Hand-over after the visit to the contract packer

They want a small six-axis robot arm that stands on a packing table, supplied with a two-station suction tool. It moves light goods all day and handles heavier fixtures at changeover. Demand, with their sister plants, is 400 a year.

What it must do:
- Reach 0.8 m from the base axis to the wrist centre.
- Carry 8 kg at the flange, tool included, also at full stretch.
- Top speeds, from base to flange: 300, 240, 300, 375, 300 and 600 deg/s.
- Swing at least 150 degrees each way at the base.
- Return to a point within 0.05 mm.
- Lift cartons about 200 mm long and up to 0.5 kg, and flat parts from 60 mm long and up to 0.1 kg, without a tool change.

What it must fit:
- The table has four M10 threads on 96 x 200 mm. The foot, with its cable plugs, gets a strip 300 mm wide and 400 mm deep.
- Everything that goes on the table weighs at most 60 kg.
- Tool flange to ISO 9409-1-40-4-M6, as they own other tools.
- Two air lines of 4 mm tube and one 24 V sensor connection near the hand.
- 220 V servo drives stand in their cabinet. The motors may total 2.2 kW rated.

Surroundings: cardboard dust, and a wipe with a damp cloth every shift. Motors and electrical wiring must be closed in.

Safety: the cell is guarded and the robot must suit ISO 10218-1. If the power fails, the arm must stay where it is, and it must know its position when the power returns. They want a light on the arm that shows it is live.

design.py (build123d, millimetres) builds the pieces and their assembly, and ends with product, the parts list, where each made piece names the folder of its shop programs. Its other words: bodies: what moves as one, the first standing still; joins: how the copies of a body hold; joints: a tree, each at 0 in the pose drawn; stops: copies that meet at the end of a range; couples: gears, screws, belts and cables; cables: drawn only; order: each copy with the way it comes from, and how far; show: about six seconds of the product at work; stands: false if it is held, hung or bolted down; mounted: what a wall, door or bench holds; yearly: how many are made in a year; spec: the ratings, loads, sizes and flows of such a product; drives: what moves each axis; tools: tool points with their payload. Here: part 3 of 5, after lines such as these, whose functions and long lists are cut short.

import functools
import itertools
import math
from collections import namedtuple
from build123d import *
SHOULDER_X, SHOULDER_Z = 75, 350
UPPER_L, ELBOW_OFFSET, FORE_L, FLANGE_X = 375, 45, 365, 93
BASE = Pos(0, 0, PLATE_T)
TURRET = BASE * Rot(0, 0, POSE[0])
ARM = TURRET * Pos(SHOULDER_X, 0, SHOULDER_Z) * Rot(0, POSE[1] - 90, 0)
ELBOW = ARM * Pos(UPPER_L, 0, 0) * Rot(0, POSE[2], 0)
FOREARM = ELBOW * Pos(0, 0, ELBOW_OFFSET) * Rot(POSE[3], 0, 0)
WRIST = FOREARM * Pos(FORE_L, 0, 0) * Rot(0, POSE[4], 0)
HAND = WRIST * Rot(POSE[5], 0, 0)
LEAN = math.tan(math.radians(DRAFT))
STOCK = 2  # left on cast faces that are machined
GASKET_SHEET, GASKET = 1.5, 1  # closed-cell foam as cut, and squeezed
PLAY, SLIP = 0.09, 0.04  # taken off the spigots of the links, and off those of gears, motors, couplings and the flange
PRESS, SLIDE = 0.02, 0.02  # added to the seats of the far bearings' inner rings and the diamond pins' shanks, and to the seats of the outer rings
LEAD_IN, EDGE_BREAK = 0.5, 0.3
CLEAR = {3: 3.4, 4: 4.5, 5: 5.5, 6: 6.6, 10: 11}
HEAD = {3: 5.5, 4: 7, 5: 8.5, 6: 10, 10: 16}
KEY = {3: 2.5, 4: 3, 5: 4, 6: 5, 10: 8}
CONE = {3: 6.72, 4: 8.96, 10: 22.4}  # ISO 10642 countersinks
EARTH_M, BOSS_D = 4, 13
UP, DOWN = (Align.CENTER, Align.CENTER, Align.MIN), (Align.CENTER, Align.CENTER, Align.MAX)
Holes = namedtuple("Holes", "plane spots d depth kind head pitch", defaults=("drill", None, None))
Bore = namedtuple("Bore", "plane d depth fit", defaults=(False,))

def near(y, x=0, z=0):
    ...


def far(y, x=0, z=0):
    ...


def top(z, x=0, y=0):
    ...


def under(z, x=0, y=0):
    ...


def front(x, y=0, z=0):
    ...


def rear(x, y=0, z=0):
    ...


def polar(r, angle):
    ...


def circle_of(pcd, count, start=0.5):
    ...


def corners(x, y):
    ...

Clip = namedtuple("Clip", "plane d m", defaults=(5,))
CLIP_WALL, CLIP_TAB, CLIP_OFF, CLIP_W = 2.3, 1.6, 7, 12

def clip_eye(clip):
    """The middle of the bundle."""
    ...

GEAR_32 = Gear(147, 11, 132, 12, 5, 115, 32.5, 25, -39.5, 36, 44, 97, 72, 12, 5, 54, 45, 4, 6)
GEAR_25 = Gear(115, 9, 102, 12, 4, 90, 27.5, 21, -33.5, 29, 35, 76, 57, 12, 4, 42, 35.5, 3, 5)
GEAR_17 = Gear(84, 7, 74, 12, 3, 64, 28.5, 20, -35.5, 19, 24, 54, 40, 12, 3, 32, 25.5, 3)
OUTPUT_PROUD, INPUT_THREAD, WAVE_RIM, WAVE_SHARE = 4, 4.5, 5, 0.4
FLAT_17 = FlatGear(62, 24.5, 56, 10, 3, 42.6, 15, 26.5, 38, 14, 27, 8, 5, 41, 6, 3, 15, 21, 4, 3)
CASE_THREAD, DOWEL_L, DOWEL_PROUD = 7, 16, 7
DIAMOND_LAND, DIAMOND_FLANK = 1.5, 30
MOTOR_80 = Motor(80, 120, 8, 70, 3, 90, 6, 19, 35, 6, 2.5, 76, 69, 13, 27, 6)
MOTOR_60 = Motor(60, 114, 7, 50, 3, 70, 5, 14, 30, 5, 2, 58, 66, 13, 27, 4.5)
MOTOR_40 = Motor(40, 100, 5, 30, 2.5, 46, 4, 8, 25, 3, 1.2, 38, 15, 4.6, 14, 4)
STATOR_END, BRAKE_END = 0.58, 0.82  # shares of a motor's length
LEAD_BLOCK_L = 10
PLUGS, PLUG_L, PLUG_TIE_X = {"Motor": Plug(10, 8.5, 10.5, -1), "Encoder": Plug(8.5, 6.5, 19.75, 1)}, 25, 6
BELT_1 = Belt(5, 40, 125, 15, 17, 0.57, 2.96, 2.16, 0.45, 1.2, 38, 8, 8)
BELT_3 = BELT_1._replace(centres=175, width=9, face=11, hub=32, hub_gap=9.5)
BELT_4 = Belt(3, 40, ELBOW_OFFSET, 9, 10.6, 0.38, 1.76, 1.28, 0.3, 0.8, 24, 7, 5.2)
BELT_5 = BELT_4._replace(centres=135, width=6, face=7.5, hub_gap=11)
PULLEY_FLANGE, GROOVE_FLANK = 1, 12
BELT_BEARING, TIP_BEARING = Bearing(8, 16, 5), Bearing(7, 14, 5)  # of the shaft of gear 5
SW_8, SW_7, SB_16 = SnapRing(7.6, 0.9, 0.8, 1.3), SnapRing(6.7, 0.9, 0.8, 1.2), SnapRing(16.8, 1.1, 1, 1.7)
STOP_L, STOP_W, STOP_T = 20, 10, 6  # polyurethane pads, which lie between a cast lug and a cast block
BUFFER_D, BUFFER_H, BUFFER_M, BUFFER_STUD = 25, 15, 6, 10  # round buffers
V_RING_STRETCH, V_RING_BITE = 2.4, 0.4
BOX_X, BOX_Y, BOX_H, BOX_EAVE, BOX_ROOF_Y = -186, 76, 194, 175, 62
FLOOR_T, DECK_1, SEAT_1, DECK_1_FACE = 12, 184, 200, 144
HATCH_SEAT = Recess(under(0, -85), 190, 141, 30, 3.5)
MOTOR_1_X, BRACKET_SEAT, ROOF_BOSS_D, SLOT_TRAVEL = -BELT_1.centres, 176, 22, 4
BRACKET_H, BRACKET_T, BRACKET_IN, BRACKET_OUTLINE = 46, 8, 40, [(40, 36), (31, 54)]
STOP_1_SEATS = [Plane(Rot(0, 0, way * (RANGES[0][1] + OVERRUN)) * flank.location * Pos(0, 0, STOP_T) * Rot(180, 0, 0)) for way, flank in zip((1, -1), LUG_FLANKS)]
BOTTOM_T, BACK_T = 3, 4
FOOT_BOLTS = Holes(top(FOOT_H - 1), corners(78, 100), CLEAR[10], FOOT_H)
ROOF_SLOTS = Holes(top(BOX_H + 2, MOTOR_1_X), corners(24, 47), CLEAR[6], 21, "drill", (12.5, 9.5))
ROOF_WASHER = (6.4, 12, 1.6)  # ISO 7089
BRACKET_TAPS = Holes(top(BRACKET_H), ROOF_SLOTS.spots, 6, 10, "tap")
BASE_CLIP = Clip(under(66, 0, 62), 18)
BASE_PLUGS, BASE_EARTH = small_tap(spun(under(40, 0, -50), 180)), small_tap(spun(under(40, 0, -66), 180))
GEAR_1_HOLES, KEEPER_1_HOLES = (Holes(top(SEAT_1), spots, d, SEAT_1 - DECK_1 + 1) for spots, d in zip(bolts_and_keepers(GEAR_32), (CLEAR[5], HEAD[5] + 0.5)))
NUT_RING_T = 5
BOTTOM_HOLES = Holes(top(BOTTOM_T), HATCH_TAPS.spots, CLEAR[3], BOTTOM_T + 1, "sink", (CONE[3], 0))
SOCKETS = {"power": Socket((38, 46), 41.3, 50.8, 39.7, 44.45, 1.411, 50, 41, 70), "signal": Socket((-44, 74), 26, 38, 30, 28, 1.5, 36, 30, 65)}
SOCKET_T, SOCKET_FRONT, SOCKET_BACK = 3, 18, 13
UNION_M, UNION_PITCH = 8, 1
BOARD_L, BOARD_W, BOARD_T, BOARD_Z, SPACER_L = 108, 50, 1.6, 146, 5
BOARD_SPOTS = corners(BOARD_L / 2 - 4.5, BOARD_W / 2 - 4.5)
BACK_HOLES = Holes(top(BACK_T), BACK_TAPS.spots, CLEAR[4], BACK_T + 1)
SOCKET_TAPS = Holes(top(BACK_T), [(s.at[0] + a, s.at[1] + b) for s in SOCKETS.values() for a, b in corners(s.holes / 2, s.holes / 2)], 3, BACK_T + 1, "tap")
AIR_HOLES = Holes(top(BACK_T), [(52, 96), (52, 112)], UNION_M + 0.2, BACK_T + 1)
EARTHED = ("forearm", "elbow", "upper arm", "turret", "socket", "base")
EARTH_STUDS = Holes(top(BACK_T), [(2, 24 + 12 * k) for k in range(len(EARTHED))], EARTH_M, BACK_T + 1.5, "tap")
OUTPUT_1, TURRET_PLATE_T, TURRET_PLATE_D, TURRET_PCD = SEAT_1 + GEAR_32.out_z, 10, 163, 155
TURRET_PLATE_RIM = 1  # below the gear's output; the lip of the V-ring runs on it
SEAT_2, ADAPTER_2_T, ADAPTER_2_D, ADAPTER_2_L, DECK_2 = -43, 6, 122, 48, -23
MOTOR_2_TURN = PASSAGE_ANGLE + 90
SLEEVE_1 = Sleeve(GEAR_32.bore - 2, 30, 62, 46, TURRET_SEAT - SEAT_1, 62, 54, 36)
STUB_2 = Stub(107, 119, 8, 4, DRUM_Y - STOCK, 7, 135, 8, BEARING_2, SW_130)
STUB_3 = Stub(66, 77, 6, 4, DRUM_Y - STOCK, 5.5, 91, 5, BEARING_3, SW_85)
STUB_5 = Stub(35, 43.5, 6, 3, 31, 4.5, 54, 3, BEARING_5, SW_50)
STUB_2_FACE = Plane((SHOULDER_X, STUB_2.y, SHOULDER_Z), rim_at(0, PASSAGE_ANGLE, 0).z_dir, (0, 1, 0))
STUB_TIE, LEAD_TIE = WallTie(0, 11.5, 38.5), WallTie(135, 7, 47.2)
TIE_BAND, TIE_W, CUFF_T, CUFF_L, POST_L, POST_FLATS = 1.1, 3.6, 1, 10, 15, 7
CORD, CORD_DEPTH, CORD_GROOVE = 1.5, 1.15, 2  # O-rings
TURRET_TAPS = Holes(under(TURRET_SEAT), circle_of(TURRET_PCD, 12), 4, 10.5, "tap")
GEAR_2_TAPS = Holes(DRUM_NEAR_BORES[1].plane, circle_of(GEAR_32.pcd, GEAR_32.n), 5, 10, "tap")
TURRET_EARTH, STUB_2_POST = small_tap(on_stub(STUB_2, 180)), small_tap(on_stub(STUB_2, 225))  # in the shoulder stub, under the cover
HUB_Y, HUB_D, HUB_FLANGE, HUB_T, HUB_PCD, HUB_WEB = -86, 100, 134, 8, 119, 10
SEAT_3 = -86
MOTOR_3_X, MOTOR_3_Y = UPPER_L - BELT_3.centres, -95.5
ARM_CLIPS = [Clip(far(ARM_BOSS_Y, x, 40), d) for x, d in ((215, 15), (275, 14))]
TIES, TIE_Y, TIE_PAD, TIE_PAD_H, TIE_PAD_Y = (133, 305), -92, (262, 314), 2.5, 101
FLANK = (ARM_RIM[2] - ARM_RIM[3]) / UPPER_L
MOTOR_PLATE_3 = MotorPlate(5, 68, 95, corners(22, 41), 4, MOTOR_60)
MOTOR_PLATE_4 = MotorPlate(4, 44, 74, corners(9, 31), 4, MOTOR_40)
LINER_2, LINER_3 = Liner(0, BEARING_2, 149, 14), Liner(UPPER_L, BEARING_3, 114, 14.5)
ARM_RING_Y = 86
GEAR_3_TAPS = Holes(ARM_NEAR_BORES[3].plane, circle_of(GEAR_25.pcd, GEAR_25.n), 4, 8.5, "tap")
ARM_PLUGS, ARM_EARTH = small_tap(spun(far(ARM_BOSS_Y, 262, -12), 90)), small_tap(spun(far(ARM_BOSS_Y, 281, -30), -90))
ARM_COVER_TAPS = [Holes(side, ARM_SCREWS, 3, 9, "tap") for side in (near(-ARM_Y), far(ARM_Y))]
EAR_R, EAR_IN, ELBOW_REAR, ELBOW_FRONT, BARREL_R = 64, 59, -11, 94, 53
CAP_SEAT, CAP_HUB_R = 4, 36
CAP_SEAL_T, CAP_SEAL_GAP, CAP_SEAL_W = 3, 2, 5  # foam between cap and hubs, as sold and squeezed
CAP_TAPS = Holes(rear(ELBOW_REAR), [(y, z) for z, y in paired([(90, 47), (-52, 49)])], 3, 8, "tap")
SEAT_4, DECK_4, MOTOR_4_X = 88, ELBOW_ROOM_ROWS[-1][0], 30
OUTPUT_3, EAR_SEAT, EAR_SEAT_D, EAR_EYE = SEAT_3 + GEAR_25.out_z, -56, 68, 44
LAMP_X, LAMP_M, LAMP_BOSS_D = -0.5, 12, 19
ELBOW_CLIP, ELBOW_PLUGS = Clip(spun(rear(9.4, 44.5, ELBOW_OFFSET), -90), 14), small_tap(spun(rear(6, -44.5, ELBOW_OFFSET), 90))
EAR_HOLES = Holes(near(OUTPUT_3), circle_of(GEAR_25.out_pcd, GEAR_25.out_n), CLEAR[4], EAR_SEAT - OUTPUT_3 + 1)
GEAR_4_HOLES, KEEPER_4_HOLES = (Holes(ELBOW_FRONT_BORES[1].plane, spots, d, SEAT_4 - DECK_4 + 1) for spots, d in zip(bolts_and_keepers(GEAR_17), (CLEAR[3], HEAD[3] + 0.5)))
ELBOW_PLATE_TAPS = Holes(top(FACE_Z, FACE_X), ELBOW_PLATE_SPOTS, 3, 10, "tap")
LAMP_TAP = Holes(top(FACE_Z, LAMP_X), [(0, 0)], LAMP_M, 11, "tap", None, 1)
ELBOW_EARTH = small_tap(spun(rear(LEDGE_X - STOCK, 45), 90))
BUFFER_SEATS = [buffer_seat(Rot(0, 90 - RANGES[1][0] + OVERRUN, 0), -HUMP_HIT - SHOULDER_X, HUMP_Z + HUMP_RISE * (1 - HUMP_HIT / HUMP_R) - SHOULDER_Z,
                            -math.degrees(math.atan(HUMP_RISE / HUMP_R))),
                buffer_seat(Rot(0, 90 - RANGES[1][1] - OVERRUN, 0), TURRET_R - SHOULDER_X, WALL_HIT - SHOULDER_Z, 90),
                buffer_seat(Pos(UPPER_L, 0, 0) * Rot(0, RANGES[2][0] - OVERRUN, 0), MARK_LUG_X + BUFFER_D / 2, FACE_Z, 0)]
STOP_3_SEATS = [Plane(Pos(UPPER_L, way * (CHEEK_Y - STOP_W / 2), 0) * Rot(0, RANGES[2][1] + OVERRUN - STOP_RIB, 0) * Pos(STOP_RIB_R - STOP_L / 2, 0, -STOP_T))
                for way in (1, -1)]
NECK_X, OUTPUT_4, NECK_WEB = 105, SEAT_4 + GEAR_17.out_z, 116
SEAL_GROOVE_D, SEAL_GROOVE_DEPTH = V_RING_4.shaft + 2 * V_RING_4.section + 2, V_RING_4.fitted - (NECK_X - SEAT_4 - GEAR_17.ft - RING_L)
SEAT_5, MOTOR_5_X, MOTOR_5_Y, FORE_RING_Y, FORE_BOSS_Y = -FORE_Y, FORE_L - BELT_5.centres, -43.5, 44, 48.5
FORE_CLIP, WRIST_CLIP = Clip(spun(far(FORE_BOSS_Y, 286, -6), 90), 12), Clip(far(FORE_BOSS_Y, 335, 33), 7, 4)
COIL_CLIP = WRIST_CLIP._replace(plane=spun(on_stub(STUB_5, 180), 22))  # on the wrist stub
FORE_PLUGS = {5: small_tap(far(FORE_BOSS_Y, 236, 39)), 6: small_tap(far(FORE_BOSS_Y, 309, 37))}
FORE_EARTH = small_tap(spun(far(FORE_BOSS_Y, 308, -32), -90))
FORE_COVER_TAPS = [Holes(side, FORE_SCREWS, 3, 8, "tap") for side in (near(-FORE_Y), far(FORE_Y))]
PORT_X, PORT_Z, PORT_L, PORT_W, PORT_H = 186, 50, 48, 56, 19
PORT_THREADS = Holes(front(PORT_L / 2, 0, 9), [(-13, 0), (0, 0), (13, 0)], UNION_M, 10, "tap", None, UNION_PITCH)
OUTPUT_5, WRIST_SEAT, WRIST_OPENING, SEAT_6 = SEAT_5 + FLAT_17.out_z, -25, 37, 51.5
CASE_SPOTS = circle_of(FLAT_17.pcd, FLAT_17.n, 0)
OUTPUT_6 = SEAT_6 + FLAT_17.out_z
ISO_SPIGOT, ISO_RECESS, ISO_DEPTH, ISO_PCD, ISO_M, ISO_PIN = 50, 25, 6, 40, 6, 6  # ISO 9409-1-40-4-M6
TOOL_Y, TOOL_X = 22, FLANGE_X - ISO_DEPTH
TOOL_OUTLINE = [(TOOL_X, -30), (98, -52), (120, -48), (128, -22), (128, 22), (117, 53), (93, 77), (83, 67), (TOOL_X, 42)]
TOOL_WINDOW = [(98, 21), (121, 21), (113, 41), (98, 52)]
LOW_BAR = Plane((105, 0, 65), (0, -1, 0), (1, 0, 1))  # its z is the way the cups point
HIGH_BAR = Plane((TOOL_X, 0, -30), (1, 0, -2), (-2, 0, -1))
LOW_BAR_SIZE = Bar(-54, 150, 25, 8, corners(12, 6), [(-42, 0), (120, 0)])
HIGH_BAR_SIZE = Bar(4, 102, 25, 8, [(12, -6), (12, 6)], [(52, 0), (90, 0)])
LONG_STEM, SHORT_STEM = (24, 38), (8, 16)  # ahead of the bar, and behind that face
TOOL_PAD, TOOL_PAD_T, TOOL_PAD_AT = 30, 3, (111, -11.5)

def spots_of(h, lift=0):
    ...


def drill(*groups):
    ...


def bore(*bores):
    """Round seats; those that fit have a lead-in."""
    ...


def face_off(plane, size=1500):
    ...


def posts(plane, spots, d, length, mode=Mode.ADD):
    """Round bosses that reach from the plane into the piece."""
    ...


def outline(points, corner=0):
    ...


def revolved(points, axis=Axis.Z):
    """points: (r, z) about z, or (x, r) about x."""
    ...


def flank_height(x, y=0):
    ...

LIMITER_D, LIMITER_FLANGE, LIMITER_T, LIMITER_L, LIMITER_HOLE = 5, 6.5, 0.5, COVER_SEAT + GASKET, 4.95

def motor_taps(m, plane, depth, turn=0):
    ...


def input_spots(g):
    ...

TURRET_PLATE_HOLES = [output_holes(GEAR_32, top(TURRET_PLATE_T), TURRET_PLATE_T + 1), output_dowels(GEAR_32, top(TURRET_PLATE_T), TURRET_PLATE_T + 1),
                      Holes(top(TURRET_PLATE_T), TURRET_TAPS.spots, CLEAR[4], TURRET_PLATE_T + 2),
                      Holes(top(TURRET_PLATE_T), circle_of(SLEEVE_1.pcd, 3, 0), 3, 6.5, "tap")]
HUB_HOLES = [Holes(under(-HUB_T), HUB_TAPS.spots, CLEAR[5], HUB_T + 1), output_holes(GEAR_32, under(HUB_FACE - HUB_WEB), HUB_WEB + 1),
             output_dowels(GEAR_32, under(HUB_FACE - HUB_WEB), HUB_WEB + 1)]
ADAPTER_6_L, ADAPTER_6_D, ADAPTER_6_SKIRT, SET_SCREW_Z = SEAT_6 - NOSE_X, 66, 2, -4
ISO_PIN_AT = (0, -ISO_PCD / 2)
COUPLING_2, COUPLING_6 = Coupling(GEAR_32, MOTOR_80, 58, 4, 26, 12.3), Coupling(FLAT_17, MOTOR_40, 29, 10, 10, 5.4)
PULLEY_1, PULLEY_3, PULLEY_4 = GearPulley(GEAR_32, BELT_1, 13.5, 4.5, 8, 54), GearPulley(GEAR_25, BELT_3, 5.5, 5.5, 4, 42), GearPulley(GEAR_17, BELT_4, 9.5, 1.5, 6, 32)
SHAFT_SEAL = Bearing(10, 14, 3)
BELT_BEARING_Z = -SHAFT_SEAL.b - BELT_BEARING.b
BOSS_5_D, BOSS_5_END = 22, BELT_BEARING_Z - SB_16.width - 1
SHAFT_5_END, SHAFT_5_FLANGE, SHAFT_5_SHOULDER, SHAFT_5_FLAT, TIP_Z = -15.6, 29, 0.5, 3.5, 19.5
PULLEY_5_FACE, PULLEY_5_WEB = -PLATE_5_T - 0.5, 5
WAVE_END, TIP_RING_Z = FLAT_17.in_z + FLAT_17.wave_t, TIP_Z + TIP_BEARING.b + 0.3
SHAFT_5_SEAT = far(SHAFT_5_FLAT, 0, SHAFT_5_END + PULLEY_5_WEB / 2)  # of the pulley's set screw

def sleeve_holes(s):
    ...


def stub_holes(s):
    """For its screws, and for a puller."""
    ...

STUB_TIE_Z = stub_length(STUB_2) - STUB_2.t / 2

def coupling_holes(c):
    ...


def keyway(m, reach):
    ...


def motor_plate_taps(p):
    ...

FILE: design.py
def motor_plate(p):
    with BuildPart() as plate:
        with BuildSketch():
            RectangleRounded(p.length, p.width, 2 * p.t)
            Circle(p.motor.spigot / 2 + 0.2, mode=Mode.SUBTRACT)
            with Locations(*p.slots):
                SlotCenterToCenter(SLOT_TRAVEL, CLEAR[p.m], mode=Mode.SUBTRACT)
        extrude(amount=p.t)
        drill(motor_plate_taps(p))
    return plate.part


BRACKET_BORE = Bore(under(0), MOTOR_80.spigot, BRACKET_T, True)
BRACKET_MOTOR_TAPS = motor_taps(MOTOR_80, under(0), BRACKET_T + 2)


def bracket_outline():
    return outline(sorted([spot for x, y in BRACKET_OUTLINE for spot in corners(x, y)], key=lambda spot: math.atan2(spot[1], spot[0])), 4)


def make_motor_1_plate():
    with BuildPart() as bracket:
        extrude(bracket_outline(), amount=BRACKET_H)
        with Locations(top(BRACKET_T)):
            Box(100, 2 * BRACKET_IN, BRACKET_H, align=UP, mode=Mode.SUBTRACT)
        bore(BRACKET_BORE)
        drill(BRACKET_MOTOR_TAPS, BRACKET_TAPS)
    return bracket.part


def make_motor_3_plate():
    return motor_plate(MOTOR_PLATE_3)


def make_wrist_motor_plate():
    return motor_plate(MOTOR_PLATE_4)


# ================================================================ suction tool
def bar_holes(b):
    return [Holes(top(b.t), b.screws, CLEAR[4], b.t + 1), Holes(top(b.t), b.stems, UNION_M, b.t + 2, "tap", None, UNION_PITCH)]


def cup_bar(b):
    with BuildPart() as bar:
        with BuildSketch():
            with Locations(((b.start + b.end) / 2, 0)):
                RectangleRounded(b.end - b.start, b.width, 4)
        extrude(amount=b.t)
        drill(*bar_holes(b))
    return bar.part


def make_long_cup_bar():
    return cup_bar(LOW_BAR_SIZE)


def make_short_cup_bar():
    return cup_bar(HIGH_BAR_SIZE)


TOOL_CORNER, TOOL_WINDOW_R, TOOL_HEAD_X = 3, 5.5, FLANGE_X + 12
TOOL_SEAT = Bore(rear(TOOL_X), ISO_SPIGOT, FLANGE_X - TOOL_X, True)
TOOL_HOLES = Holes(front(TOOL_OUTLINE[3][0]), circle_of(ISO_PCD, 4), CLEAR[ISO_M], TOOL_OUTLINE[3][0] - FLANGE_X + 1, "drill", (10.5, TOOL_OUTLINE[3][0] - TOOL_HEAD_X))
TOOL_PIN = Holes(rear(FLANGE_X), [ISO_PIN_AT], ISO_PIN, 6, "ream")
TOOL_BAR_TAPS = [Holes(plane, bar.screws, 4, 7.5, "tap") for plane, bar in ((LOW_BAR, LOW_BAR_SIZE), (HIGH_BAR, HIGH_BAR_SIZE))]
TOOL_PAD_SPOTS = corners(11, 11)
TOOL_PAD_TAPS = Holes(near(-TOOL_Y, *TOOL_PAD_AT), TOOL_PAD_SPOTS, 3, 6.5, "tap")
TOOL_PAD_HOLES = Holes(top(TOOL_PAD_T), TOOL_PAD_SPOTS, CLEAR[3], TOOL_PAD_T + 1, "sink", (CONE[3], 0))


def tool_outline():
    with BuildSketch() as shape:
        add(outline(TOOL_OUTLINE))
        fillet([v for v in shape.vertices() if v.X > TOOL_X + 0.1 or v.Y > 50], TOOL_CORNER)
        fillet([v for v in shape.vertices() if abs(v.X - TOOL_X) < 0.1 and v.Y > 0], 20)
    return shape.sketch


def make_tool_bracket():
    with BuildPart() as bracket:
        extrude(near(0) * tool_outline(), amount=TOOL_Y, both=True)
        extrude(near(0) * outline(TOOL_WINDOW, TOOL_WINDOW_R), amount=TOOL_Y, both=True, mode=Mode.SUBTRACT)
        bore(TOOL_SEAT)
        drill(TOOL_HOLES, TOOL_PIN, TOOL_PAD_TAPS, *TOOL_BAR_TAPS)
    return bracket.part


def make_tool_pad():
    with BuildPart() as pad:
        with BuildSketch():
            RectangleRounded(TOOL_PAD + 2, TOOL_PAD + 2, 3)
        extrude(amount=TOOL_PAD_T)
        drill(TOOL_PAD_HOLES)
    return pad.part


# ================================================================ bought units
def gear_housing(g):
    """Circular spline, flexspline and outer race, as one. The flange's lower face is z = 0."""
    r, high, eye, wave = (g.body - SLIP) / 2, g.out_z - OUTPUT_PROUD, g.shaft / 2 + 0.1, WAVE_SHARE * g.depth
    with BuildPart() as case:
        add(revolved([(g.shaft / 2 + 0.45, -g.depth), (r - 0.8, -g.depth), (r, 0.8 - g.depth), (r, 0), (g.od / 2, 0), (g.od / 2, g.ft), (r, g.ft), (r, high - 0.8),
                      (r - 0.8, high), (g.out_d / 2 + 0.1, high), (g.out_d / 2 + 0.1, 2), (eye, 2), (eye, 0), (eye + WAVE_RIM, 0), (eye + WAVE_RIM, -wave),
                      (eye, -wave), (eye, 1 - g.depth)]))
        posts(top(g.ft), circle_of(g.pcd, g.n), g.m + 0.5, g.ft, Mode.SUBTRACT)
    return case.part


def output_thread(g):
    return 1.5 * g.out_m + 2


def gear_output(g):
    r, eye = (g.out_d - SLIP) / 2, g.shaft / 2 + 0.45
    with BuildPart() as disc:
        add(revolved([(eye, 2.2), (r, 2.2), (r, g.out_z - LEAD_IN), (r - LEAD_IN, g.out_z), (eye, g.out_z)]))
        posts(top(g.out_z), circle_of(g.out_pcd, g.out_n), g.out_m, output_thread(g), Mode.SUBTRACT)
        if g.dowel:
            posts(top(g.out_z), circle_of(g.out_pcd, 2, 0), g.dowel, DOWEL_L / 2, Mode.SUBTRACT)
    return disc.part


def gear_input(g):
    """The hollow shaft with its wave generator."""
    r, neck, tube, wave = (g.in_d - SLIP) / 2, -g.depth - 0.2, g.shaft / 2, 0.1 - WAVE_SHARE * g.depth
    with BuildPart() as shaft:
        add(revolved([(g.bore / 2, g.in_z + 0.3), (g.bore / 2 + 0.3, g.in_z), (r - 0.3, g.in_z), (r, g.in_z + 0.3), (r, neck), (tube, neck), (tube, wave),
                      (tube + WAVE_RIM, wave),
                      (tube + WAVE_RIM, -0.1), (tube, -0.1), (tube, g.out_z + 1), (g.bore / 2, g.out_z + 1)]))
        posts(under(g.in_z), input_spots(g), g.in_m, INPUT_THREAD, Mode.SUBTRACT)
    return shaft.part


def flat_housing(g, tapped):
    """Circular spline and outer race, as one. Its rear face is z = 0."""
    r, race = (g.od - SLIP) / 2, g.out_d / 2 + 0.1
    with BuildPart() as case:
        add(revolved([(g.cup / 2, 0), (r - 0.3, 0), (r, 0.3), (r, g.length - 0.3), (r - 0.3, g.length), (race, g.length), (race, g.cup_l), (g.cup / 2, g.cup_l)]))
        posts(under(0), CASE_SPOTS, *((g.m, CASE_THREAD) if tapped else (CLEAR[g.m], g.length)), Mode.SUBTRACT)
    return case.part


def flat_output(g, capped):
    """The flexspline's cup on the inner race."""
    r, eye, cup, wave, floor = (g.out_d - SLIP) / 2, g.out_bore / 2, g.cup / 2 - 0.2, g.wave_d / 2 + 0.1, g.cup_l - 0.2
    with BuildPart() as disc:
        add(revolved([(eye, floor - 0.8), (wave, floor - 0.8), (wave, g.in_z), (cup, g.in_z), (cup, floor), (r, floor), (r, g.out_z - 0.3), (r - 0.3, g.out_z),
                      (eye, g.out_z)]))
        posts(top(g.out_z), circle_of(g.out_pcd, g.out_n), g.out_m, output_thread(g), Mode.SUBTRACT)
        if capped:
            posts(top(g.out_z - 1), [(0, 0)], g.out_bore + 0.1, 1.5)
    return disc.part


def flat_input(g):
    """The wave generator."""
    with BuildPart() as wave:
        with Locations((0, 0, g.in_z)):
            add(spacer(g.bore, g.wave_d, g.wave_t))
        posts(under(g.in_z), input_spots(g), g.in_m, g.wave_t, Mode.SUBTRACT)
    return wave.part


def lead_face(m):
    """Its z is the way the leads leave, and they lie side by side along its x."""
    return Plane(((m.flats + m.lead_h) / 2, 0, -m.lead_at), (0, 1, 0), (0, 0, -1))


def motor_stator(m):
    """Flange, wound stator and the block of the leads. The face is z = 0 and the shaft points up."""
    end = -STATOR_END * m.length
    with BuildPart() as case:
        with BuildSketch():
            RectangleRounded(m.frame, m.frame, m.frame / 9)
            with Locations(*circle_of(m.pcd, 4)):
                Circle(CLEAR[m.m] / 2, mode=Mode.SUBTRACT)
        extrude(amount=-m.flange)
        with BuildSketch():
            RegularPolygon(m.flats / 2, 8, major_radius=False, rotation=22.5)
        extrude(amount=end)
        Cylinder((m.spigot - SLIP) / 2, m.spigot_h, align=UP)
        with BuildSketch(lead_face(m)):
            with Locations((0, -1)):
                RectangleRounded(m.lead_w, m.lead_h + 2, 1.5)
        extrude(amount=-LEAD_BLOCK_L)
        posts(top(-m.flange), [(0, 0)], 0.55 * m.frame + 1, -end - m.flange - 4, Mode.SUBTRACT)
        Hole(m.shaft / 2 + 0.05, m.length)
    return case.part


def motor_rotor(m):
    r, magnet, end = m.shaft / 2, 0.275 * m.frame, -STATOR_END * m.length
    with BuildPart() as rotor:
        add(revolved([(0, 8 - m.length), (r, 8 - m.length), (r, end + 4.2), (magnet, end + 4.2), (magnet, -m.flange - 0.2), (r, -m.flange - 0.2),
                      (r, m.shaft_l - LEAD_IN), (r - LEAD_IN, m.shaft_l), (0, m.shaft_l)]))
        with BuildSketch(Plane.YZ):  # parallel key
            with Locations((0, 0.6 * m.shaft_l)):
                SlotOverall(0.66 * m.shaft_l, m.key, rotation=90)
        extrude(amount=r + m.key_h)
    return rotor.part


def motor_brake(m):
    r, eye, start, end = m.flats / 2 - 2, m.shaft / 2 + 0.05, -STATOR_END * m.length, -BRAKE_END * m.length
    return revolved([(eye, start), (r, start), (r, end + 1), (r - 1, end), (eye, end)])


def motor_encoder(m):
    r, eye, start, end = 0.35 * m.frame, m.shaft / 2 + 0.05, -BRAKE_END * m.length, -m.length
    return revolved([(eye, start), (r, start), (r, end + 2), (r - 2, end), (0, end), (0, end + 7), (eye, end + 7)])


def motor_plug(p):
    """Both halves, mated, simplified. The harness comes from -x, and its half carries the latch."""
    with BuildPart() as plug:
        with Locations((PLUG_L / 6, 0, 0)):
            Box(2 * PLUG_L / 3, p.w, p.h, align=UP)
        with Locations((0, 0, 0.6)):
            Box(PLUG_L, p.w - 1.2, p.h - 1.2, align=UP)
        extrude(near(0) * outline([(-9, p.h - 1), (-7, p.h - 1), (-7, p.h + 0.5), (-2, p.h + 0.5), (-2, p.h - 1), (0, p.h - 1), (0, p.h + 1.4), (-PLUG_L / 2, p.h + 1.4),
                                   (-PLUG_L / 2, p.h + 0.5), (-9, p.h + 0.5)]), amount=1.6, both=True)
    return plug.part


def pitch_r(b):
    return b.teeth * b.pitch / (2 * math.pi)


def tooth_r(b):
    return round(pitch_r(b) - b.cord, 2)


@functools.cache
def pulley_teeth(b):
    rim, round_ = tooth_r(b), b.groove / 2
    u, v = polar(round_, 90 + GROOVE_FLANK)
    rise, spread = polar(b.groove_depth, GROOVE_FLANK)
    with BuildSketch() as groove:
        with BuildLine():
            bottom = ThreePointArc((u, v), (-round_, 0), (u, -v))
            Polyline(bottom @ 1, (u + rise, -v - spread), (u + rise, v + spread), bottom @ 0)
        make_face()
    with BuildSketch() as teeth:
        Circle(rim)
        with PolarLocations(rim - b.groove_depth + round_, b.teeth, 180 / b.teeth):
            add(groove.sketch, mode=Mode.SUBTRACT)
        fillet([p for p in teeth.vertices() if math.hypot(p.X, p.Y) > rim - 0.01 and abs(p.Y) > 0.01], b.tip)
    return teeth.sketch


def pulley_holes(p):
    return Holes(under(-p.web), input_spots(p.gear), CLEAR[p.gear.in_m], p.web + 0.5)


def gear_pulley(p):
    """A plain pulley that its maker bores and drills to fit the gear's input."""
    with BuildPart() as pulley:
        extrude(top(-p.below) * pulley_teeth(p.belt), amount=p.below + p.above)
        bore(Bore(top(p.above), p.gear.in_d, p.above, True), Bore(top(0), p.gear.bore, p.web), Bore(under(-p.below), p.recess, p.below - p.web))
        drill(pulley_holes(p))
    return pulley.part


def gear_5_pulley():
    """Recessed round the boss of the gear's plate."""
    with BuildPart() as pulley:
        extrude(top(SHAFT_5_END) * pulley_teeth(BELT_5), amount=PULLEY_5_FACE - SHAFT_5_END)
        posts(top(PULLEY_5_FACE), [(0, 0)], BOSS_5_D + 1.5, PULLEY_5_FACE - SHAFT_5_END - PULLEY_5_WEB, Mode.SUBTRACT)
        Hole(BELT_BEARING.d / 2, 20)
        posts(SHAFT_5_SEAT.offset(20), [(0, 0)], 3, 21, Mode.SUBTRACT)
    return pulley.part


def belt_level(b):
    """The belt's middle above the motor's face."""
    return b.hub_gap + b.hub_l + PULLEY_FLANGE + b.face / 2


def set_screw_plane(b, m):
    return Plane((0, m.shaft / 2 + 6, b.hub_gap + b.hub_l / 2), (1, 0, 0), (0, 1, 0))


def motor_pulley(b, m):
    teeth = b.hub_gap + b.hub_l + PULLEY_FLANGE
    with BuildPart() as pulley:
        extrude(top(teeth) * pulley_teeth(b), amount=b.face)
        posts(top(teeth), [(0, 0)], b.hub, b.hub_l + PULLEY_FLANGE)
        for z in (teeth, teeth + b.face + PULLEY_FLANGE):
            posts(top(z), [(0, 0)], round(2 * tooth_r(b) + b.pitch + 1), PULLEY_FLANGE)
        Hole(m.shaft / 2, 100)
        keyway(m, m.shaft / 2 + m.key_h + 0.2)
        posts(set_screw_plane(b, m).offset(10), [(0, 0)], 4, 17, Mode.SUBTRACT)
    return pulley.part


def timing_belt(b):
    """Round two equal pulleys, at the origin and along x."""
    r, arc = pitch_r(b), b.teeth * b.pitch / 2

    def along(s, depth):
        turn_, s = divmod(s, b.centres + arc)
        x, y = (s, r - depth) if s < b.centres else (b.centres + (r - depth) * math.sin((s - b.centres) / r), (r - depth) * math.cos((s - b.centres) / r))
        return (b.centres - x, -y) if turn_ % 2 else (x, y)

    tooth = [(0.47 * b.groove, b.cord - 0.03), (0.24 * b.groove, b.cord + 0.85 * b.groove_depth)]
    count = b.teeth + 2 * b.centres // b.pitch
    with BuildPart() as belt:
        with BuildSketch():
            with Locations((b.centres / 2, 0)):
                SlotCenterToCenter(b.centres, 2 * (r + b.back))
            Polygon(*[along((k + 0.5) * b.pitch + u, depth) for k in range(count) for u, depth in [(-u, h) for u, h in tooth] + tooth[::-1]][::-1], align=None,
                    mode=Mode.SUBTRACT)
        extrude(amount=b.width / 2, both=True)
    return belt.part


def bearing_ring(b, outer):
    pitch, ball = (b.d + b.od) / 4, (b.od - b.d) / 8
    inside, outside = (pitch + 0.6 * ball, b.od / 2) if outer else (b.d / 2, pitch - 0.6 * ball)
    with BuildPart() as ring:
        with BuildSketch(Plane.XZ):
            with Locations(((inside + outside) / 2, b.b / 2)):
                Rectangle(outside - inside, b.b)
            chamfer(vertices(), min(LEAD_IN, ball / 5))
            with Locations((pitch, b.b / 2)):
                Circle(ball + 0.03, mode=Mode.SUBTRACT)
        revolve(axis=Axis.Z)
    return ring.part


def bearing_balls(b):
    pitch, ball = (b.d + b.od) / 4, (b.od - b.d) / 8
    with BuildPart() as balls:
        add(revolved([(pitch - 0.35 * ball, b.b / 2 - 0.3 * ball), (pitch + 0.35 * ball, b.b / 2 - 0.3 * ball), (pitch + 0.35 * ball, b.b / 2 + 0.3 * ball),
                      (pitch - 0.35 * ball, b.b / 2 + 0.3 * ball)]))
        with Locations((0, 0, b.b / 2)):
            with PolarLocations(pitch, int(1.5 * pitch / ball)):
                Sphere(ball, rotation=(0, 0, 90))
    return balls.part


def o_ring(seat):
    with BuildPart() as ring:
        Torus(seat / 2 - CORD_DEPTH + CORD / 2, CORD / 2)
    return ring.part


def face_ring(inside):
    """In its groove, whose mouth is z = 0."""
    with BuildPart() as ring:
        with Locations((0, 0, CORD / 2 - CORD_DEPTH)):
            Torus((inside + CORD) / 2, CORD / 2)
    return ring.part


def shaft_seal():
    """Its back is z = 0, and its lip points to the grease."""
    r, rim, b = SHAFT_SEAL.d / 2, SHAFT_SEAL.od / 2, SHAFT_SEAL.b
    return revolved([(r + 0.8, 0), (rim + 0.05, 0), (rim + 0.05, b), (rim - 0.6, b), (rim - 0.6, 0.9), (r + 0.9, 0.9), (r + 0.4, b - 0.3), (r - 0.15, b - 0.7)])


def snap_ring(ring, outward=1):
    """On a shaft, or with outward = -1 in a bore."""
    inside, outside = sorted((ring.groove, ring.groove + outward * 2 * ring.b))
    with BuildPart() as clip:
        add(spacer(inside, outside, ring.t))
        Box(outside, 1.5 * ring.b, 2 * ring.t, align=(Align.MIN, Align.CENTER, Align.CENTER), mode=Mode.SUBTRACT)
    return clip.part


def limiter():
    """Its foot is z = 0."""
    r, eye, top_z = LIMITER_D / 2, 1.6, LIMITER_L + LIMITER_T
    return revolved([(eye, 0), (r, 0), (r, LIMITER_L), (LIMITER_FLANGE / 2, LIMITER_L), (LIMITER_FLANGE / 2, top_z), (eye, top_z)])


def v_ring(v):
    """Free, it is narrower than its seat, and its lip stands beyond the face that it wipes."""
    a, b, lip = (v.shaft - V_RING_STRETCH) / 2, v.shaft / 2 + v.section, v.fitted + V_RING_BITE
    return revolved([(a, 0), (b, 0), (b, 0.6 * v.body), ((a + b) / 2, 0.85 * v.body), (b, lip - 0.9), (b, lip), (a + 2, v.body + 0.5), (a, v.body - 1)])


def screw(standard, m, length):
    shank = [(0, -length), (0.38 * m, -length), (m / 2, 0.12 * m - length)]
    with BuildPart() as piece:
        if standard == "ISO10642":
            add(revolved(shank + [(m / 2, -0.62 * m), (1.12 * m, 0), (0, 0)]))
            crown, key, deep = 0, KEY[m] - 0.5, 0.38 * m
        elif standard == "ISO4026":
            add(revolved(shank + [(m / 2, 0), (0, 0)]))
            crown, key, deep = 0, m / 2, m / 2
        else:
            add(revolved(shank + [(m / 2, 0), (HEAD[m] / 2, 0), (HEAD[m] / 2, 0.9 * m), (0.45 * HEAD[m], m), (0, m)]))
            crown, key, deep = m, KEY[m], 0.55 * m
        with BuildSketch(top(crown)):
            RegularPolygon(key / 2, 6, major_radius=False)
        extrude(amount=-deep, mode=Mode.SUBTRACT)
    return piece.part


def dowel(d, length):
    return revolved([(0, 0), (0.4 * d, 0), (d / 2, 0.1 * d), (d / 2, length - 0.1 * d), (0.4 * d, length), (0, length)])


def diamond_pin(d):
    """The head's tip is at z = 0, and its two lands look along y."""
    waist = DIAMOND_LAND / 2 + d / 2 * math.tan(math.radians(DIAMOND_FLANK))
    with BuildPart() as pin:
        add(dowel(d - SLIP, DOWEL_L))
        with BuildSketch():
            Polygon((DIAMOND_LAND / 2, d / 2), (-DIAMOND_LAND / 2, d / 2), (-waist, 0), (-DIAMOND_LAND / 2, -d / 2), (DIAMOND_LAND / 2, -d / 2), (waist, 0), align=None)
        extrude(amount=DOWEL_L, mode=Mode.INTERSECT)
        add(dowel(d + PRESS, DOWEL_L).split(top(DOWEL_PROUD), Keep.TOP))
    return pin.part


def standoff(m, flats, length):
    with BuildPart() as post:
        with BuildSketch():
            RegularPolygon(flats / 2, 6, major_radius=False)
            Circle(m / 2, mode=Mode.SUBTRACT)
        extrude(amount=length)
    return post.part


def spacer(bore, d, length):
    return revolved([(bore / 2, 0), (d / 2, 0), (d / 2, length), (bore / 2, length)])


def lock_nut():
    with BuildPart() as nut:
        add(standoff(4, 7, 3.2))
        add(revolved([(2, 3.2), (3.3, 3.2), (2.8, 5), (2, 5)]))
    return nut.part


def cable_post():
    with BuildPart() as post:
        add(standoff(EARTH_M, POST_FLATS, POST_L))
        posts(top(POST_L - 8), [(0, 0)], EARTH_M, POST_L - 2)
    return post.part


LUG_T, LUG_L, LUG_BARREL, EARTH_D = 0.75, 17, 4.3, 2.5


def ring_terminal():
    """Its barrel lies along x, and takes one wire."""
    with BuildPart() as terminal:
        with BuildSketch():
            Circle(4)
            Rectangle(8, 3.3, align=(Align.MIN, Align.CENTER))
            Circle(2.15, mode=Mode.SUBTRACT)
        extrude(amount=LUG_T)
        posts(front(LUG_L, 0, LUG_BARREL / 2 + 0.1), [(0, 0)], LUG_BARREL, 10.5)
        posts(front(LUG_L, 0, LUG_BARREL / 2 + 0.1), [(0, 0)], EARTH_D + 0.1, 9, Mode.SUBTRACT)
    return terminal.part


TIE_EYE_T = 2


def cable_tie():
    """Its eye is screwed down at the origin, and its loop goes round a motor's two plugs."""
    large, small = PLUGS.values()
    start, step, end = large.off - large.w / 2, large.off + large.w / 2, small.off + small.w / 2
    loop = outline([(start, TIE_BAND), (end, TIE_BAND), (end, TIE_BAND + small.h), (step, TIE_BAND + large.h), (start, TIE_BAND + large.h)])
    with BuildPart() as tie:
        with BuildSketch(Plane.YZ):
            add(loop)
            offset(amount=TIE_BAND)
            add(loop, mode=Mode.SUBTRACT)
        extrude(amount=TIE_W / 2, both=True)
        with BuildSketch():
            Circle(4.25)
            Rectangle(TIE_W - 0.4, start - 0.1, align=(Align.CENTER, Align.MIN))
            Circle(2.15, mode=Mode.SUBTRACT)
        extrude(amount=TIE_EYE_T)
    return tie.part


def wall_loop(tie, r, grow):
    """The section between a tie's legs, out to a radius of the stub."""
    with BuildSketch() as loop:
        Circle(r + grow)
        with Locations((tie.inner - grow, 0)):
            Rectangle(50, 2 * (tie.half + grow) - TIE_BAND, align=(Align.MIN, Align.CENTER), mode=Mode.INTERSECT)
    return loop.sketch


def stub_tie(tie):
    """Through two holes of the shoulder stub, and round the lines inside it."""
    outer, inner = (wall_loop(tie, STUB_2.flange / 2, grow) for grow in (TIE_BAND, 0))
    with BuildPart() as band:
        with BuildSketch():
            add(outer)
            add(inner, mode=Mode.SUBTRACT)
            with Locations((tie.inner + 2, tie.half)):
                Rectangle(6, 4.5, align=(Align.CENTER, Align.MIN))
        extrude(amount=TIE_W / 2, both=True)
    return band.part


def harness_cuff():
    """As the stub tie presses it."""
    outer, inner = (wall_loop(STUB_TIE, STUB_2.bore / 2, grow) for grow in (0, -CUFF_T))
    with BuildPart() as cuff:
        with BuildSketch():
            add(outer)
            add(inner, mode=Mode.SUBTRACT)
        extrude(amount=CUFF_L / 2, both=True)
    return cuff.part


def stop_buffer():
    with BuildPart() as pad:
        Box(STOP_L, STOP_W, STOP_T, align=UP)
    return pad.part


def arm_buffer():
    r, stud = BUFFER_D / 2, BUFFER_M / 2
    return revolved([(0, -BUFFER_STUD), (stud, -BUFFER_STUD), (stud, 0), (r, 0), (r, BUFFER_H - 2), (r - 2, BUFFER_H), (0, BUFFER_H)])


INSERT_RIM, INSERT_DEPTH, SOCKET_KEY = 3, 9, 2.4


def socket_key(s, play=0):
    with Locations(top(SOCKET_FRONT, 0, s.thread / 2 - INSERT_RIM)):
        Box(SOCKET_KEY + play, SOCKET_KEY + play, INSERT_DEPTH, align=DOWN, mode=Mode.SUBTRACT if play else Mode.ADD)


def panel_socket(s):
    with BuildPart() as socket:
        with BuildSketch():
            RectangleRounded(s.flange, s.flange, 4)
            with Locations(*corners(s.holes / 2, s.holes / 2)):
                Circle(CLEAR[3] / 2, mode=Mode.SUBTRACT)
        extrude(amount=SOCKET_T)
        Cylinder(s.thread / 2, SOCKET_FRONT, align=UP)
        Cylinder(s.shell / 2, SOCKET_BACK, align=DOWN)
        posts(top(SOCKET_FRONT), [(0, 0)], s.thread - 2 * INSERT_RIM, INSERT_DEPTH, Mode.SUBTRACT)
        socket_key(s)
    return socket.part

def cable_plug(s):
    r, nut, body, insert = s.thread / 2, s.nut / 2, s.body / 2, s.thread / 2 - INSERT_RIM - 0.1
    with BuildPart() as plug:
        add(revolved([(r, 8), (nut - 1, 8), (nut, 9), (nut, 23), (nut - 2, 25), (nut - 2, 28), (body, 28), (body, s.length - 16), (body - 3, s.length - 12),
                      (body - 3, s.length - 9), (body - 2, s.length - 9), (body - 2, s.length), (0, s.length), (0, 10), (insert, 10), (insert, SOCKET_FRONT),
                      (r, SOCKET_FRONT)]))
        socket_key(s, 0.2)
    return plug.part


UNION_OUT, UNION_IN = 12, 9


def air_union(hollow=1.25):
    with BuildPart() as union:
        add(revolved([(hollow, -UNION_IN), (UNION_M / 2, -UNION_IN), (UNION_M / 2, 0), (4.5, 0), (4.5, UNION_OUT - 2), (3.2, UNION_OUT - 2), (3.2, UNION_OUT - 1),
                      (4.5, UNION_OUT - 1), (4.5, UNION_OUT), (hollow, UNION_OUT)]))
        with BuildSketch():
            RegularPolygon(5, 6, major_radius=False, rotation=30)
            Circle(hollow, mode=Mode.SUBTRACT)
        extrude(amount=3)
    return union.part


def user_socket():
    with BuildPart() as socket:
        add(revolved([(0, -UNION_IN), (UNION_M / 2, -UNION_IN), (UNION_M / 2, 10), (3, 10), (3, 5), (0, 5)]))
        with BuildSketch():
            RegularPolygon(5, 6, major_radius=False, rotation=30)
        extrude(amount=3)
    return socket.part


LAMP_L = 18


def lamp_body():
    return revolved([(0, -LAMP_L), (LAMP_M / 2, -LAMP_L), (LAMP_M / 2, 0), (8, 0), (8, 2), (7, 3), (5.5, 3), (5.5, 2), (6.3, 2), (6.3, 1), (0, 1)])


def lamp_lens():
    return revolved([(0, 1), (6.3, 1), (6.3, 2), (5.5, 2), (5.5, 3), (4.5, 4.4), (2.5, 5.2), (0, 5.4)])


def harness_clip(d, m):
    _, reach, high = clip_eye(Clip(Plane.XY, d))
    with BuildPart() as clip:
        with BuildSketch(Plane.YZ):
            Polygon((-6, 0), (reach, 0), (reach, CLIP_TAB), (-6, CLIP_TAB), align=None)
            with Locations((reach, high)):
                Circle(d / 2 + CLIP_WALL)
                Circle(d / 2, mode=Mode.SUBTRACT)
        extrude(amount=CLIP_W / 2, both=True)
        Hole(CLEAR[m] / 2, CLIP_TAB)
    return clip.part


def cap_seal():
    """Laid on a hub, from one edge of the cap to the other."""
    with BuildPart() as strip:
        add(spacer(2 * CAP_HUB_R, 2 * (CAP_HUB_R + CAP_SEAL_T), CAP_SEAL_W))
        face_off(front(ELBOW_REAR))
    return strip.part


TIE_EYE = 6


def tie_mount():
    with BuildPart() as mount:
        Box(14, 14, 2, align=UP)
        with BuildSketch(Plane.YZ):
            with Locations((0, TIE_EYE)):
                Circle(4.6)
                Circle(3.3, mode=Mode.SUBTRACT)
        extrude(amount=2, both=True)
    return mount.part


Y_L, Y_SPREAD = 34, 5


def y_fitting(inlet):
    with BuildPart() as fitting:
        Cylinder(inlet / 2 + 3, 16, align=UP)
        with BuildSketch(top(13)):
            SlotCenterToCenter(2 * Y_SPREAD, 9)
        extrude(amount=8)
        posts(top(Y_L), [(-Y_SPREAD, 0), (Y_SPREAD, 0)], 9.6, 15)
        posts(top(Y_L), [(-Y_SPREAD, 0), (Y_SPREAD, 0)], 4.1, 17, Mode.SUBTRACT)
        posts(under(0), [(0, 0)], inlet + 0.1, 19, Mode.SUBTRACT)
    return fitting.part


def cup_stem(ahead, behind):
    with BuildPart() as stem:
        add(revolved([(2.5, -behind), (3.4, -behind), (3.4, -8), (UNION_M / 2, -8), (UNION_M / 2, 0), (4, ahead - 3), (5, ahead - 3), (5, ahead), (2.5, ahead),
                      (2.5, ahead - 6), (1.2, ahead - 6), (1.2, 6 - behind), (2.5, 6 - behind)]))
        with BuildSketch():
            RegularPolygon(6, 6, major_radius=False)
            Circle(3, mode=Mode.SUBTRACT)
        extrude(amount=4)
    return stem.part


def suction_cup(d, high):
    r, neck = d / 2, min(5.5, 0.4 * d)
    return revolved([(1.2, -5), (2.5, -5), (2.5, 0), (neck, 0), (neck, high - 6), (r, high - 1), (r, high), (r - 1.2, high), (neck - 1.5, high - 4), (1.2, high - 4)])


ELBOW_FITTING_H, ELBOW_FITTING_L = 9, 16


def tube_elbow():
    with BuildPart() as fitting:
        add(revolved([(1.2, -4), (2.5, -4), (2.5, 0), (4.5, 0), (4.5, ELBOW_FITTING_H + 4), (0, ELBOW_FITTING_H + 4), (0, ELBOW_FITTING_H + 1),
                      (1.2, ELBOW_FITTING_H + 1)]))
        posts(front(ELBOW_FITTING_L, 0, ELBOW_FITTING_H), [(0, 0)], 7.6, ELBOW_FITTING_L)
        posts(front(ELBOW_FITTING_L, 0, ELBOW_FITTING_H), [(0, 0)], 4.1, ELBOW_FITTING_L, Mode.SUBTRACT)
    return fitting.part


# ================================================================ where everything sits
def at(frame, plane, turn=0):
    return frame * plane.location * Rot(0, 0, turn)


def way(frame, direction=(0, 0, 1)):
    return list(((frame * Pos(*direction)).position - frame.position).normalized())


def point(frame, *p):
    return (frame * Pos(*p)).position


# each gear's housing and output; z is the way the output looks
GEAR_1_AT, GEAR_1_OUT = at(BASE, top(SEAT_1)), at(TURRET, top(SEAT_1))
GEAR_2_AT, GEAR_2_OUT = at(TURRET, near(SEAT_2, SHOULDER_X, SHOULDER_Z)), at(ARM, near(SEAT_2))
GEAR_3_AT, GEAR_3_OUT = at(ARM, far(SEAT_3, UPPER_L)), at(ELBOW, far(SEAT_3))
GEAR_4_AT, GEAR_4_OUT = at(ELBOW, front(SEAT_4, 0, ELBOW_OFFSET)), at(FOREARM, front(SEAT_4))
GEAR_5_AT, GEAR_5_OUT = at(FOREARM, far(SEAT_5, FORE_L)), at(WRIST, far(SEAT_5))
GEAR_6_AT, GEAR_6_OUT = at(WRIST, front(SEAT_6)), at(HAND, front(SEAT_6))
# each motor's face; z is the way its shaft points, x the side of its leads
MOTOR_1_AT = at(BASE, top(BRACKET_SEAT - BRACKET_H, MOTOR_1_X))
MOTOR_2_AT = GEAR_2_AT * Rot(0, 0, MOTOR_2_TURN) * Pos(0, 0, -ADAPTER_2_L)
PLATE_3_AT = at(ARM, near(MOTOR_3_Y, MOTOR_3_X))
MOTOR_3_AT = PLATE_3_AT * Rot(0, 0, -90)
MOTOR_4_AT = at(ELBOW, front(MOTOR_4_X), 180)
MOTOR_5_AT = at(FOREARM, near(MOTOR_5_Y, MOTOR_5_X), 180)
MOTOR_6_AT = GEAR_6_AT * Pos(0, 0, -ADAPTER_6_L)
PLATE_4_AT = MOTOR_4_AT * Rot(0, 0, 90)

Axis_ = namedtuple("Axis_", "on moves gear ratio housing output motor size motor_at belt rated peak speed")
AXES = {1: Axis_("base", "turret", GEAR_32, 80, GEAR_1_AT, GEAR_1_OUT, "750 W", MOTOR_80, MOTOR_1_AT, BELT_1, 118, 300, 300),
        2: Axis_("turret", "upper arm", GEAR_32, 100, GEAR_2_AT, GEAR_2_OUT, "750 W", MOTOR_80, MOTOR_2_AT, None, 165, 300, 240),  # capped by the controller; the gear bears 430
        3: Axis_("upper arm", "elbow", GEAR_25, 80, GEAR_3_AT, GEAR_3_OUT, "400 W", MOTOR_60, MOTOR_3_AT, BELT_3, 63, 137, 300),
        4: Axis_("elbow", "forearm", GEAR_17, 80, GEAR_4_AT, GEAR_4_OUT, "100 W", MOTOR_40, MOTOR_4_AT, BELT_4, 17.5, 43, 375),
        5: Axis_("forearm", "wrist", FLAT_17, 100, GEAR_5_AT, GEAR_5_OUT, "100 W", MOTOR_40, MOTOR_5_AT, BELT_5, 16, 37, 300),
        6: Axis_("wrist", "hand", FLAT_17, 50, GEAR_6_AT, GEAR_6_OUT, "100 W", MOTOR_40, MOTOR_6_AT, None, 11, 23, 600)}
INPUT_AT = {k: a.housing * Pos(0, 0, a.gear.in_z) for k, a in AXES.items()}
ROTOR_AT = {k: a.motor_at * Rot(0, 0, {1: 90, 2: -MOTOR_2_TURN}.get(k, 0)) for k, a in AXES.items()}
BELT_AT = {k: AXES[k].motor_at * Pos(0, 0, belt_level(AXES[k].belt)) * Rot(0, 0, turn) for k, turn in ((1, 0), (3, 90), (4, -90), (5, 180))}
DOWEL_AT = {k: [AXES[k].output * Pos(*spot, AXES[k].gear.out_z - DOWEL_PROUD) for spot in circle_of(AXES[k].gear.out_pcd, 2, 0)] for k in (1, 2, 3)}

STUB_AT = {2: at(TURRET, STUB_2_FACE), 3: at(ELBOW, far(STUB_3.y)), 5: at(WRIST, far(STUB_5.y))}
STUBS = {2: STUB_2, 3: STUB_3, 5: STUB_5}
BEARING_AT = {k: STUB_AT[k] * Pos(0, 0, s.gap) for k, s in STUBS.items()}
BELT_BEARING_AT, TIP_BEARING_AT = GEAR_5_AT * Pos(0, 0, BELT_BEARING_Z), GEAR_5_AT * Pos(0, 0, TIP_Z)
LINER_AT = {k: at(ARM, far(ARM_RING_Y - liner.length, liner.x)) for k, liner in ((2, LINER_2), (3, LINER_3))}
# name: ring, body, place, on a shaft or in a bore
SNAP_RINGS = {**{f"Bearing {k} snap ring": (s.ring, body, BEARING_AT[k] * Pos(0, 0, -s.ring.t), 1) for (k, s), body in zip(STUBS.items(), ("turret", "elbow", "wrist"))},
              "Shaft 5 snap ring": (SW_8, "gear 5 input", BELT_BEARING_AT * Pos(0, 0, -SW_8.t), 1), "Tip snap ring": (SW_7, "gear 5 input", GEAR_5_AT * Pos(0, 0, TIP_RING_Z), 1),
              "Plate 5 snap ring": (SB_16, "forearm", BELT_BEARING_AT * Pos(0, 0, -SB_16.t), -1)}
TURRET_PLATE_AT, HUB_AT = at(TURRET, top(OUTPUT_1)), at(ARM, far(HUB_Y))
RING_AT = GEAR_4_AT * Pos(0, 0, GEAR_17.ft)
FLANGE_AT = at(HAND, front(OUTPUT_6))
BOTTOM_AT = at(BASE, under(HATCH_SEAT.depth))
BACK_AT = at(BASE, rear(BOX_X))
BOARD_AT = at(BASE, front(BOX_X + SPACER_L, 0, BOARD_Z))
SOCKET_AT = {name: BACK_AT * Pos(*s.at, BACK_T) for name, s in SOCKETS.items()}
STOP_AT = [at(BASE, seat) for seat in STOP_1_SEATS] + [at(ARM, seat) for seat in STOP_3_SEATS]
BUFFER_AT = [at(ARM, seat) for seat in BUFFER_SEATS]
SEAL_1_AT, SEAL_4_AT = GEAR_1_AT * Pos(0, 0, GEAR_32.ft + NUT_RING_T), at(FOREARM, rear(NECK_X + SEAL_GROOVE_DEPTH))
ARM_SIDES = [at(ARM, taps.plane) for taps in ARM_COVER_TAPS]
FORE_SIDES = [at(FOREARM, taps.plane) for taps in FORE_COVER_TAPS]
ON_GASKET = Pos(0, 0, GASKET)
PORT_AT = at(FOREARM, top(PORT_Z, PORT_X))
PORTS = [PORT_AT * spot for spot in spots_of(PORT_THREADS)]
BASE_AIR = [BACK_AT * spot for spot in spots_of(AIR_HOLES)]
INSIDE = Pos(0, 0, -BACK_T) * Rot(180, 0, 0)  # from a hole's mouth to the connector plate's other face
STUD_AT = {name: BACK_AT * spot * INSIDE * Rot(0, 0, 0 if name in ("socket", "base") else 180) for name, spot in zip(EARTHED, spots_of(EARTH_STUDS))}
LINK_EARTHS = {"base": at(BASE, BASE_EARTH.plane), "turret": at(STUB_AT[2], TURRET_EARTH.plane, 150), "upper arm": at(ARM, ARM_EARTH.plane),
               "elbow": at(ELBOW, ELBOW_EARTH.plane), "forearm": at(FOREARM, FORE_EARTH.plane)}
POST_AT = at(STUB_AT[2], STUB_2_POST.plane)
WALL_TIE_AT = {tie: STUB_AT[2] * Pos(0, 0, STUB_TIE_Z) * Rot(0, 0, tie.angle) for tie in (STUB_TIE, LEAD_TIE)}
# each motor's tie, and whether its leads come from that place's +x or -x
PLUG_TIES = {1: (at(BASE, BASE_PLUGS.plane), -1), 2: (POST_AT * Pos(0, 0, POST_L), 1), 3: (at(ARM, ARM_PLUGS.plane), 1), 4: (at(ELBOW, ELBOW_PLUGS.plane), -1),
             5: (at(FOREARM, FORE_PLUGS[5].plane), -1), 6: (at(FOREARM, FORE_PLUGS[6].plane), 1)}
PLUG_AT = {name: {k: place * Pos(-side * PLUG_TIE_X, plug.off, TIE_BAND) * Rot(0, 0, 90 - 90 * side) for k, (place, side) in PLUG_TIES.items()} for name, plug in PLUGS.items()}
PLUG_BODY = {k: "forearm" if k == 6 else a.on for k, a in AXES.items()}
# copy: body, frame, clip
CLIPS = {"Base clip-1": ("base", BASE, BASE_CLIP), "Shoulder clip-1": ("upper arm", ARM, ARM_CLIPS[0]), "Harness clip-1": ("upper arm", ARM, ARM_CLIPS[1]),
         "Harness clip-2": ("elbow", ELBOW, ELBOW_CLIP), "Forearm clip-1": ("forearm", FOREARM, FORE_CLIP), "Wrist clip-1": ("forearm", FOREARM, WRIST_CLIP),
         "Wrist clip-2": ("wrist", STUB_AT[5], COIL_CLIP)}
CLIP_AT = {name: at(frame, clip.plane) for name, (_, frame, clip) in CLIPS.items()}
CAP_SEAL_AT = [at(ELBOW, far(y)) for y in (-EAR_IN, EAR_IN - CAP_SEAL_W)]
LAMP_AT = at(ELBOW, LAMP_TAP.plane)
ELBOW_PLATE_AT = at(ELBOW, ELBOW_PLATE_TAPS.plane)
TIE_AT = [at(ARM, Plane((x, TIE_Y, flank_height(x, TIE_Y) + pad), (1, 0, -FLANK), (FLANK, -LEAN, 1))) for x, pad in zip(TIES, (0, TIE_PAD_H))]
Y_AT = [at(FOREARM, Plane((152, -83, -24), (-3, 0, 2), (2, 0, 3))), at(FOREARM, Plane((234, -13, 64), (0, 1, 0), (1, 0, 1)))]
LOW_BAR_AT, HIGH_BAR_AT = at(HAND, LOW_BAR), at(HAND, HIGH_BAR)
TOOL_PAD_PLACE = at(HAND, TOOL_PAD_TAPS.plane)
LONG_STEMS = [LOW_BAR_AT * Pos(u, v, LOW_BAR_SIZE.t) for u, v in LOW_BAR_SIZE.stems]
SHORT_STEMS = [HIGH_BAR_AT * Pos(u, v) * Rot(180, 0, 0) for u, v in HIGH_BAR_SIZE.stems]
STEMS = [(place, LONG_STEM, turn) for place, turn in zip(LONG_STEMS, (90, 180))] + [(place, SHORT_STEM, 110) for place in SHORT_STEMS]
CUP_AT = [place * Pos(0, 0, stem[0]) for place, stem, _ in STEMS]
TUBE_ELBOW_AT = [place * Pos(0, 0, -stem[1]) * Rot(180, 0, 0) * Rot(0, 0, turn) for place, stem, turn in STEMS]


def seats(frame, holes, lift=None):
    """Where the heads bear: in the holes' counterbores, or so far above their plane."""
    return [frame * spot for spot in spots_of(holes, -holes.head[1] if lift is None and holes.head else lift or 0)]


def spots_on(frame, plane, spots):
    return seats(frame, Holes(plane, spots, 0, 0))


def motor_seats(k):
    m = AXES[k].size
    return seats(AXES[k].motor_at, motor_taps(m, under(-m.flange), 0))


LIMITER_AT = {"arm covers": [s for taps in ARM_COVER_TAPS for s in seats(ARM, taps)], "cap": seats(ELBOW, CAP_TAPS),
              "forearm covers": [s for taps in FORE_COVER_TAPS for s in seats(FOREARM, taps)]}
ON_LIMITER = Pos(0, 0, LIMITER_L + LIMITER_T)

# The screws are 12.9, and have no locking patch. They are set with medium thread locker, which also seals the holes that go through: M3 takes 1.2 N m,
# M4 2.8, M5 5.5 and M6 9; the four on the roof take 6, and those on the acetal sleeves and the nylon ties 0.25. Those of the ABS covers and cap go in
# dry, with 0.8 N m: they clamp their brass sleeves, metal on metal. The earth screws go in dry, on bare metal.
# group: screw, body, seats
SCREWS = {
    "foot": ("M10x35", "base", seats(BASE, FOOT_BOLTS)),
    "bottom": ("M3x10 countersunk", "base", seats(BOTTOM_AT, BOTTOM_HOLES)),
    "back": ("M4x12", "base", seats(BACK_AT, BACK_HOLES)),
    "sockets": ("M3x8", "base", seats(BACK_AT, SOCKET_TAPS, SOCKET_T)),
    "board": ("M3x10", "base", spots_on(BOARD_AT, top(BOARD_T), BOARD_SPOTS)),
    "earth": ("M4x12", "base", seats(BACK_AT, EARTH_STUDS)),
    "roof": ("M6x20", "base", [seat * Pos(0, 0, ROOF_WASHER[2]) for seat in seats(BASE, ROOF_SLOTS)]),
    "keepers 1": ("M5x16", "base", spots_on(BASE, under(SEAT_1), [(u, -v) for u, v in KEEPER_1_HOLES.spots])),
    "gear 1": ("M5x30", "base", spots_on(BASE, under(DECK_1 + STOCK), [(u, -v) for u, v in GEAR_1_HOLES.spots])),
    "motor 1": ("M6x16", "base", motor_seats(1)),
    "input 1": ("M4x12", "gear 1 input", seats(INPUT_AT[1], pulley_holes(PULLEY_1))),
    "output 1": ("M5x16", "turret", seats(TURRET_PLATE_AT, TURRET_PLATE_HOLES[0])),
    "sleeve 1": ("M3x8", "turret", seats(GEAR_1_OUT, sleeve_holes(SLEEVE_1))),
    "turret": ("M4x20", "turret", seats(TURRET, TURRET_TAPS, TURRET_PLATE_T + TURRET_PLATE_RIM)),
    "gear 2": ("M5x25", "turret", spots_on(GEAR_2_AT, top(GEAR_32.ft), GEAR_2_TAPS.spots)),
    "motor 2": ("M6x20", "turret", motor_seats(2)),
    "input 2": ("M4x8 countersunk", "gear 2 input", seats(INPUT_AT[2], coupling_holes(COUPLING_2))),
    "stub 2": ("M4x30", "turret", seats(STUB_AT[2], stub_holes(STUB_2)[0])),
    "output 2": ("M5x16", "upper arm", seats(HUB_AT, HUB_HOLES[1])),
    "hub": ("M5x16", "upper arm", seats(HUB_AT, HUB_HOLES[0])),
    "gear 3": ("M4x16", "upper arm", spots_on(GEAR_3_AT, under(0), GEAR_3_TAPS.spots)),
    "motor 3": ("M5x12", "upper arm", motor_seats(3)),
    "plate 3": ("M4x12", "upper arm", spots_on(PLATE_3_AT, top(MOTOR_PLATE_3.t), MOTOR_PLATE_3.slots)),
    "input 3": ("M3x8", "gear 3 input", seats(INPUT_AT[3], pulley_holes(PULLEY_3))),
    "output 3": ("M4x16", "elbow", spots_on(ELBOW, far(EAR_SEAT), EAR_HOLES.spots)),
    "stub 3": ("M4x30", "elbow", seats(STUB_AT[3], stub_holes(STUB_3)[0])),
    "keepers 4": ("M3x12", "elbow", spots_on(GEAR_4_AT, under(0), [(u, -v) for u, v in KEEPER_4_HOLES.spots])),
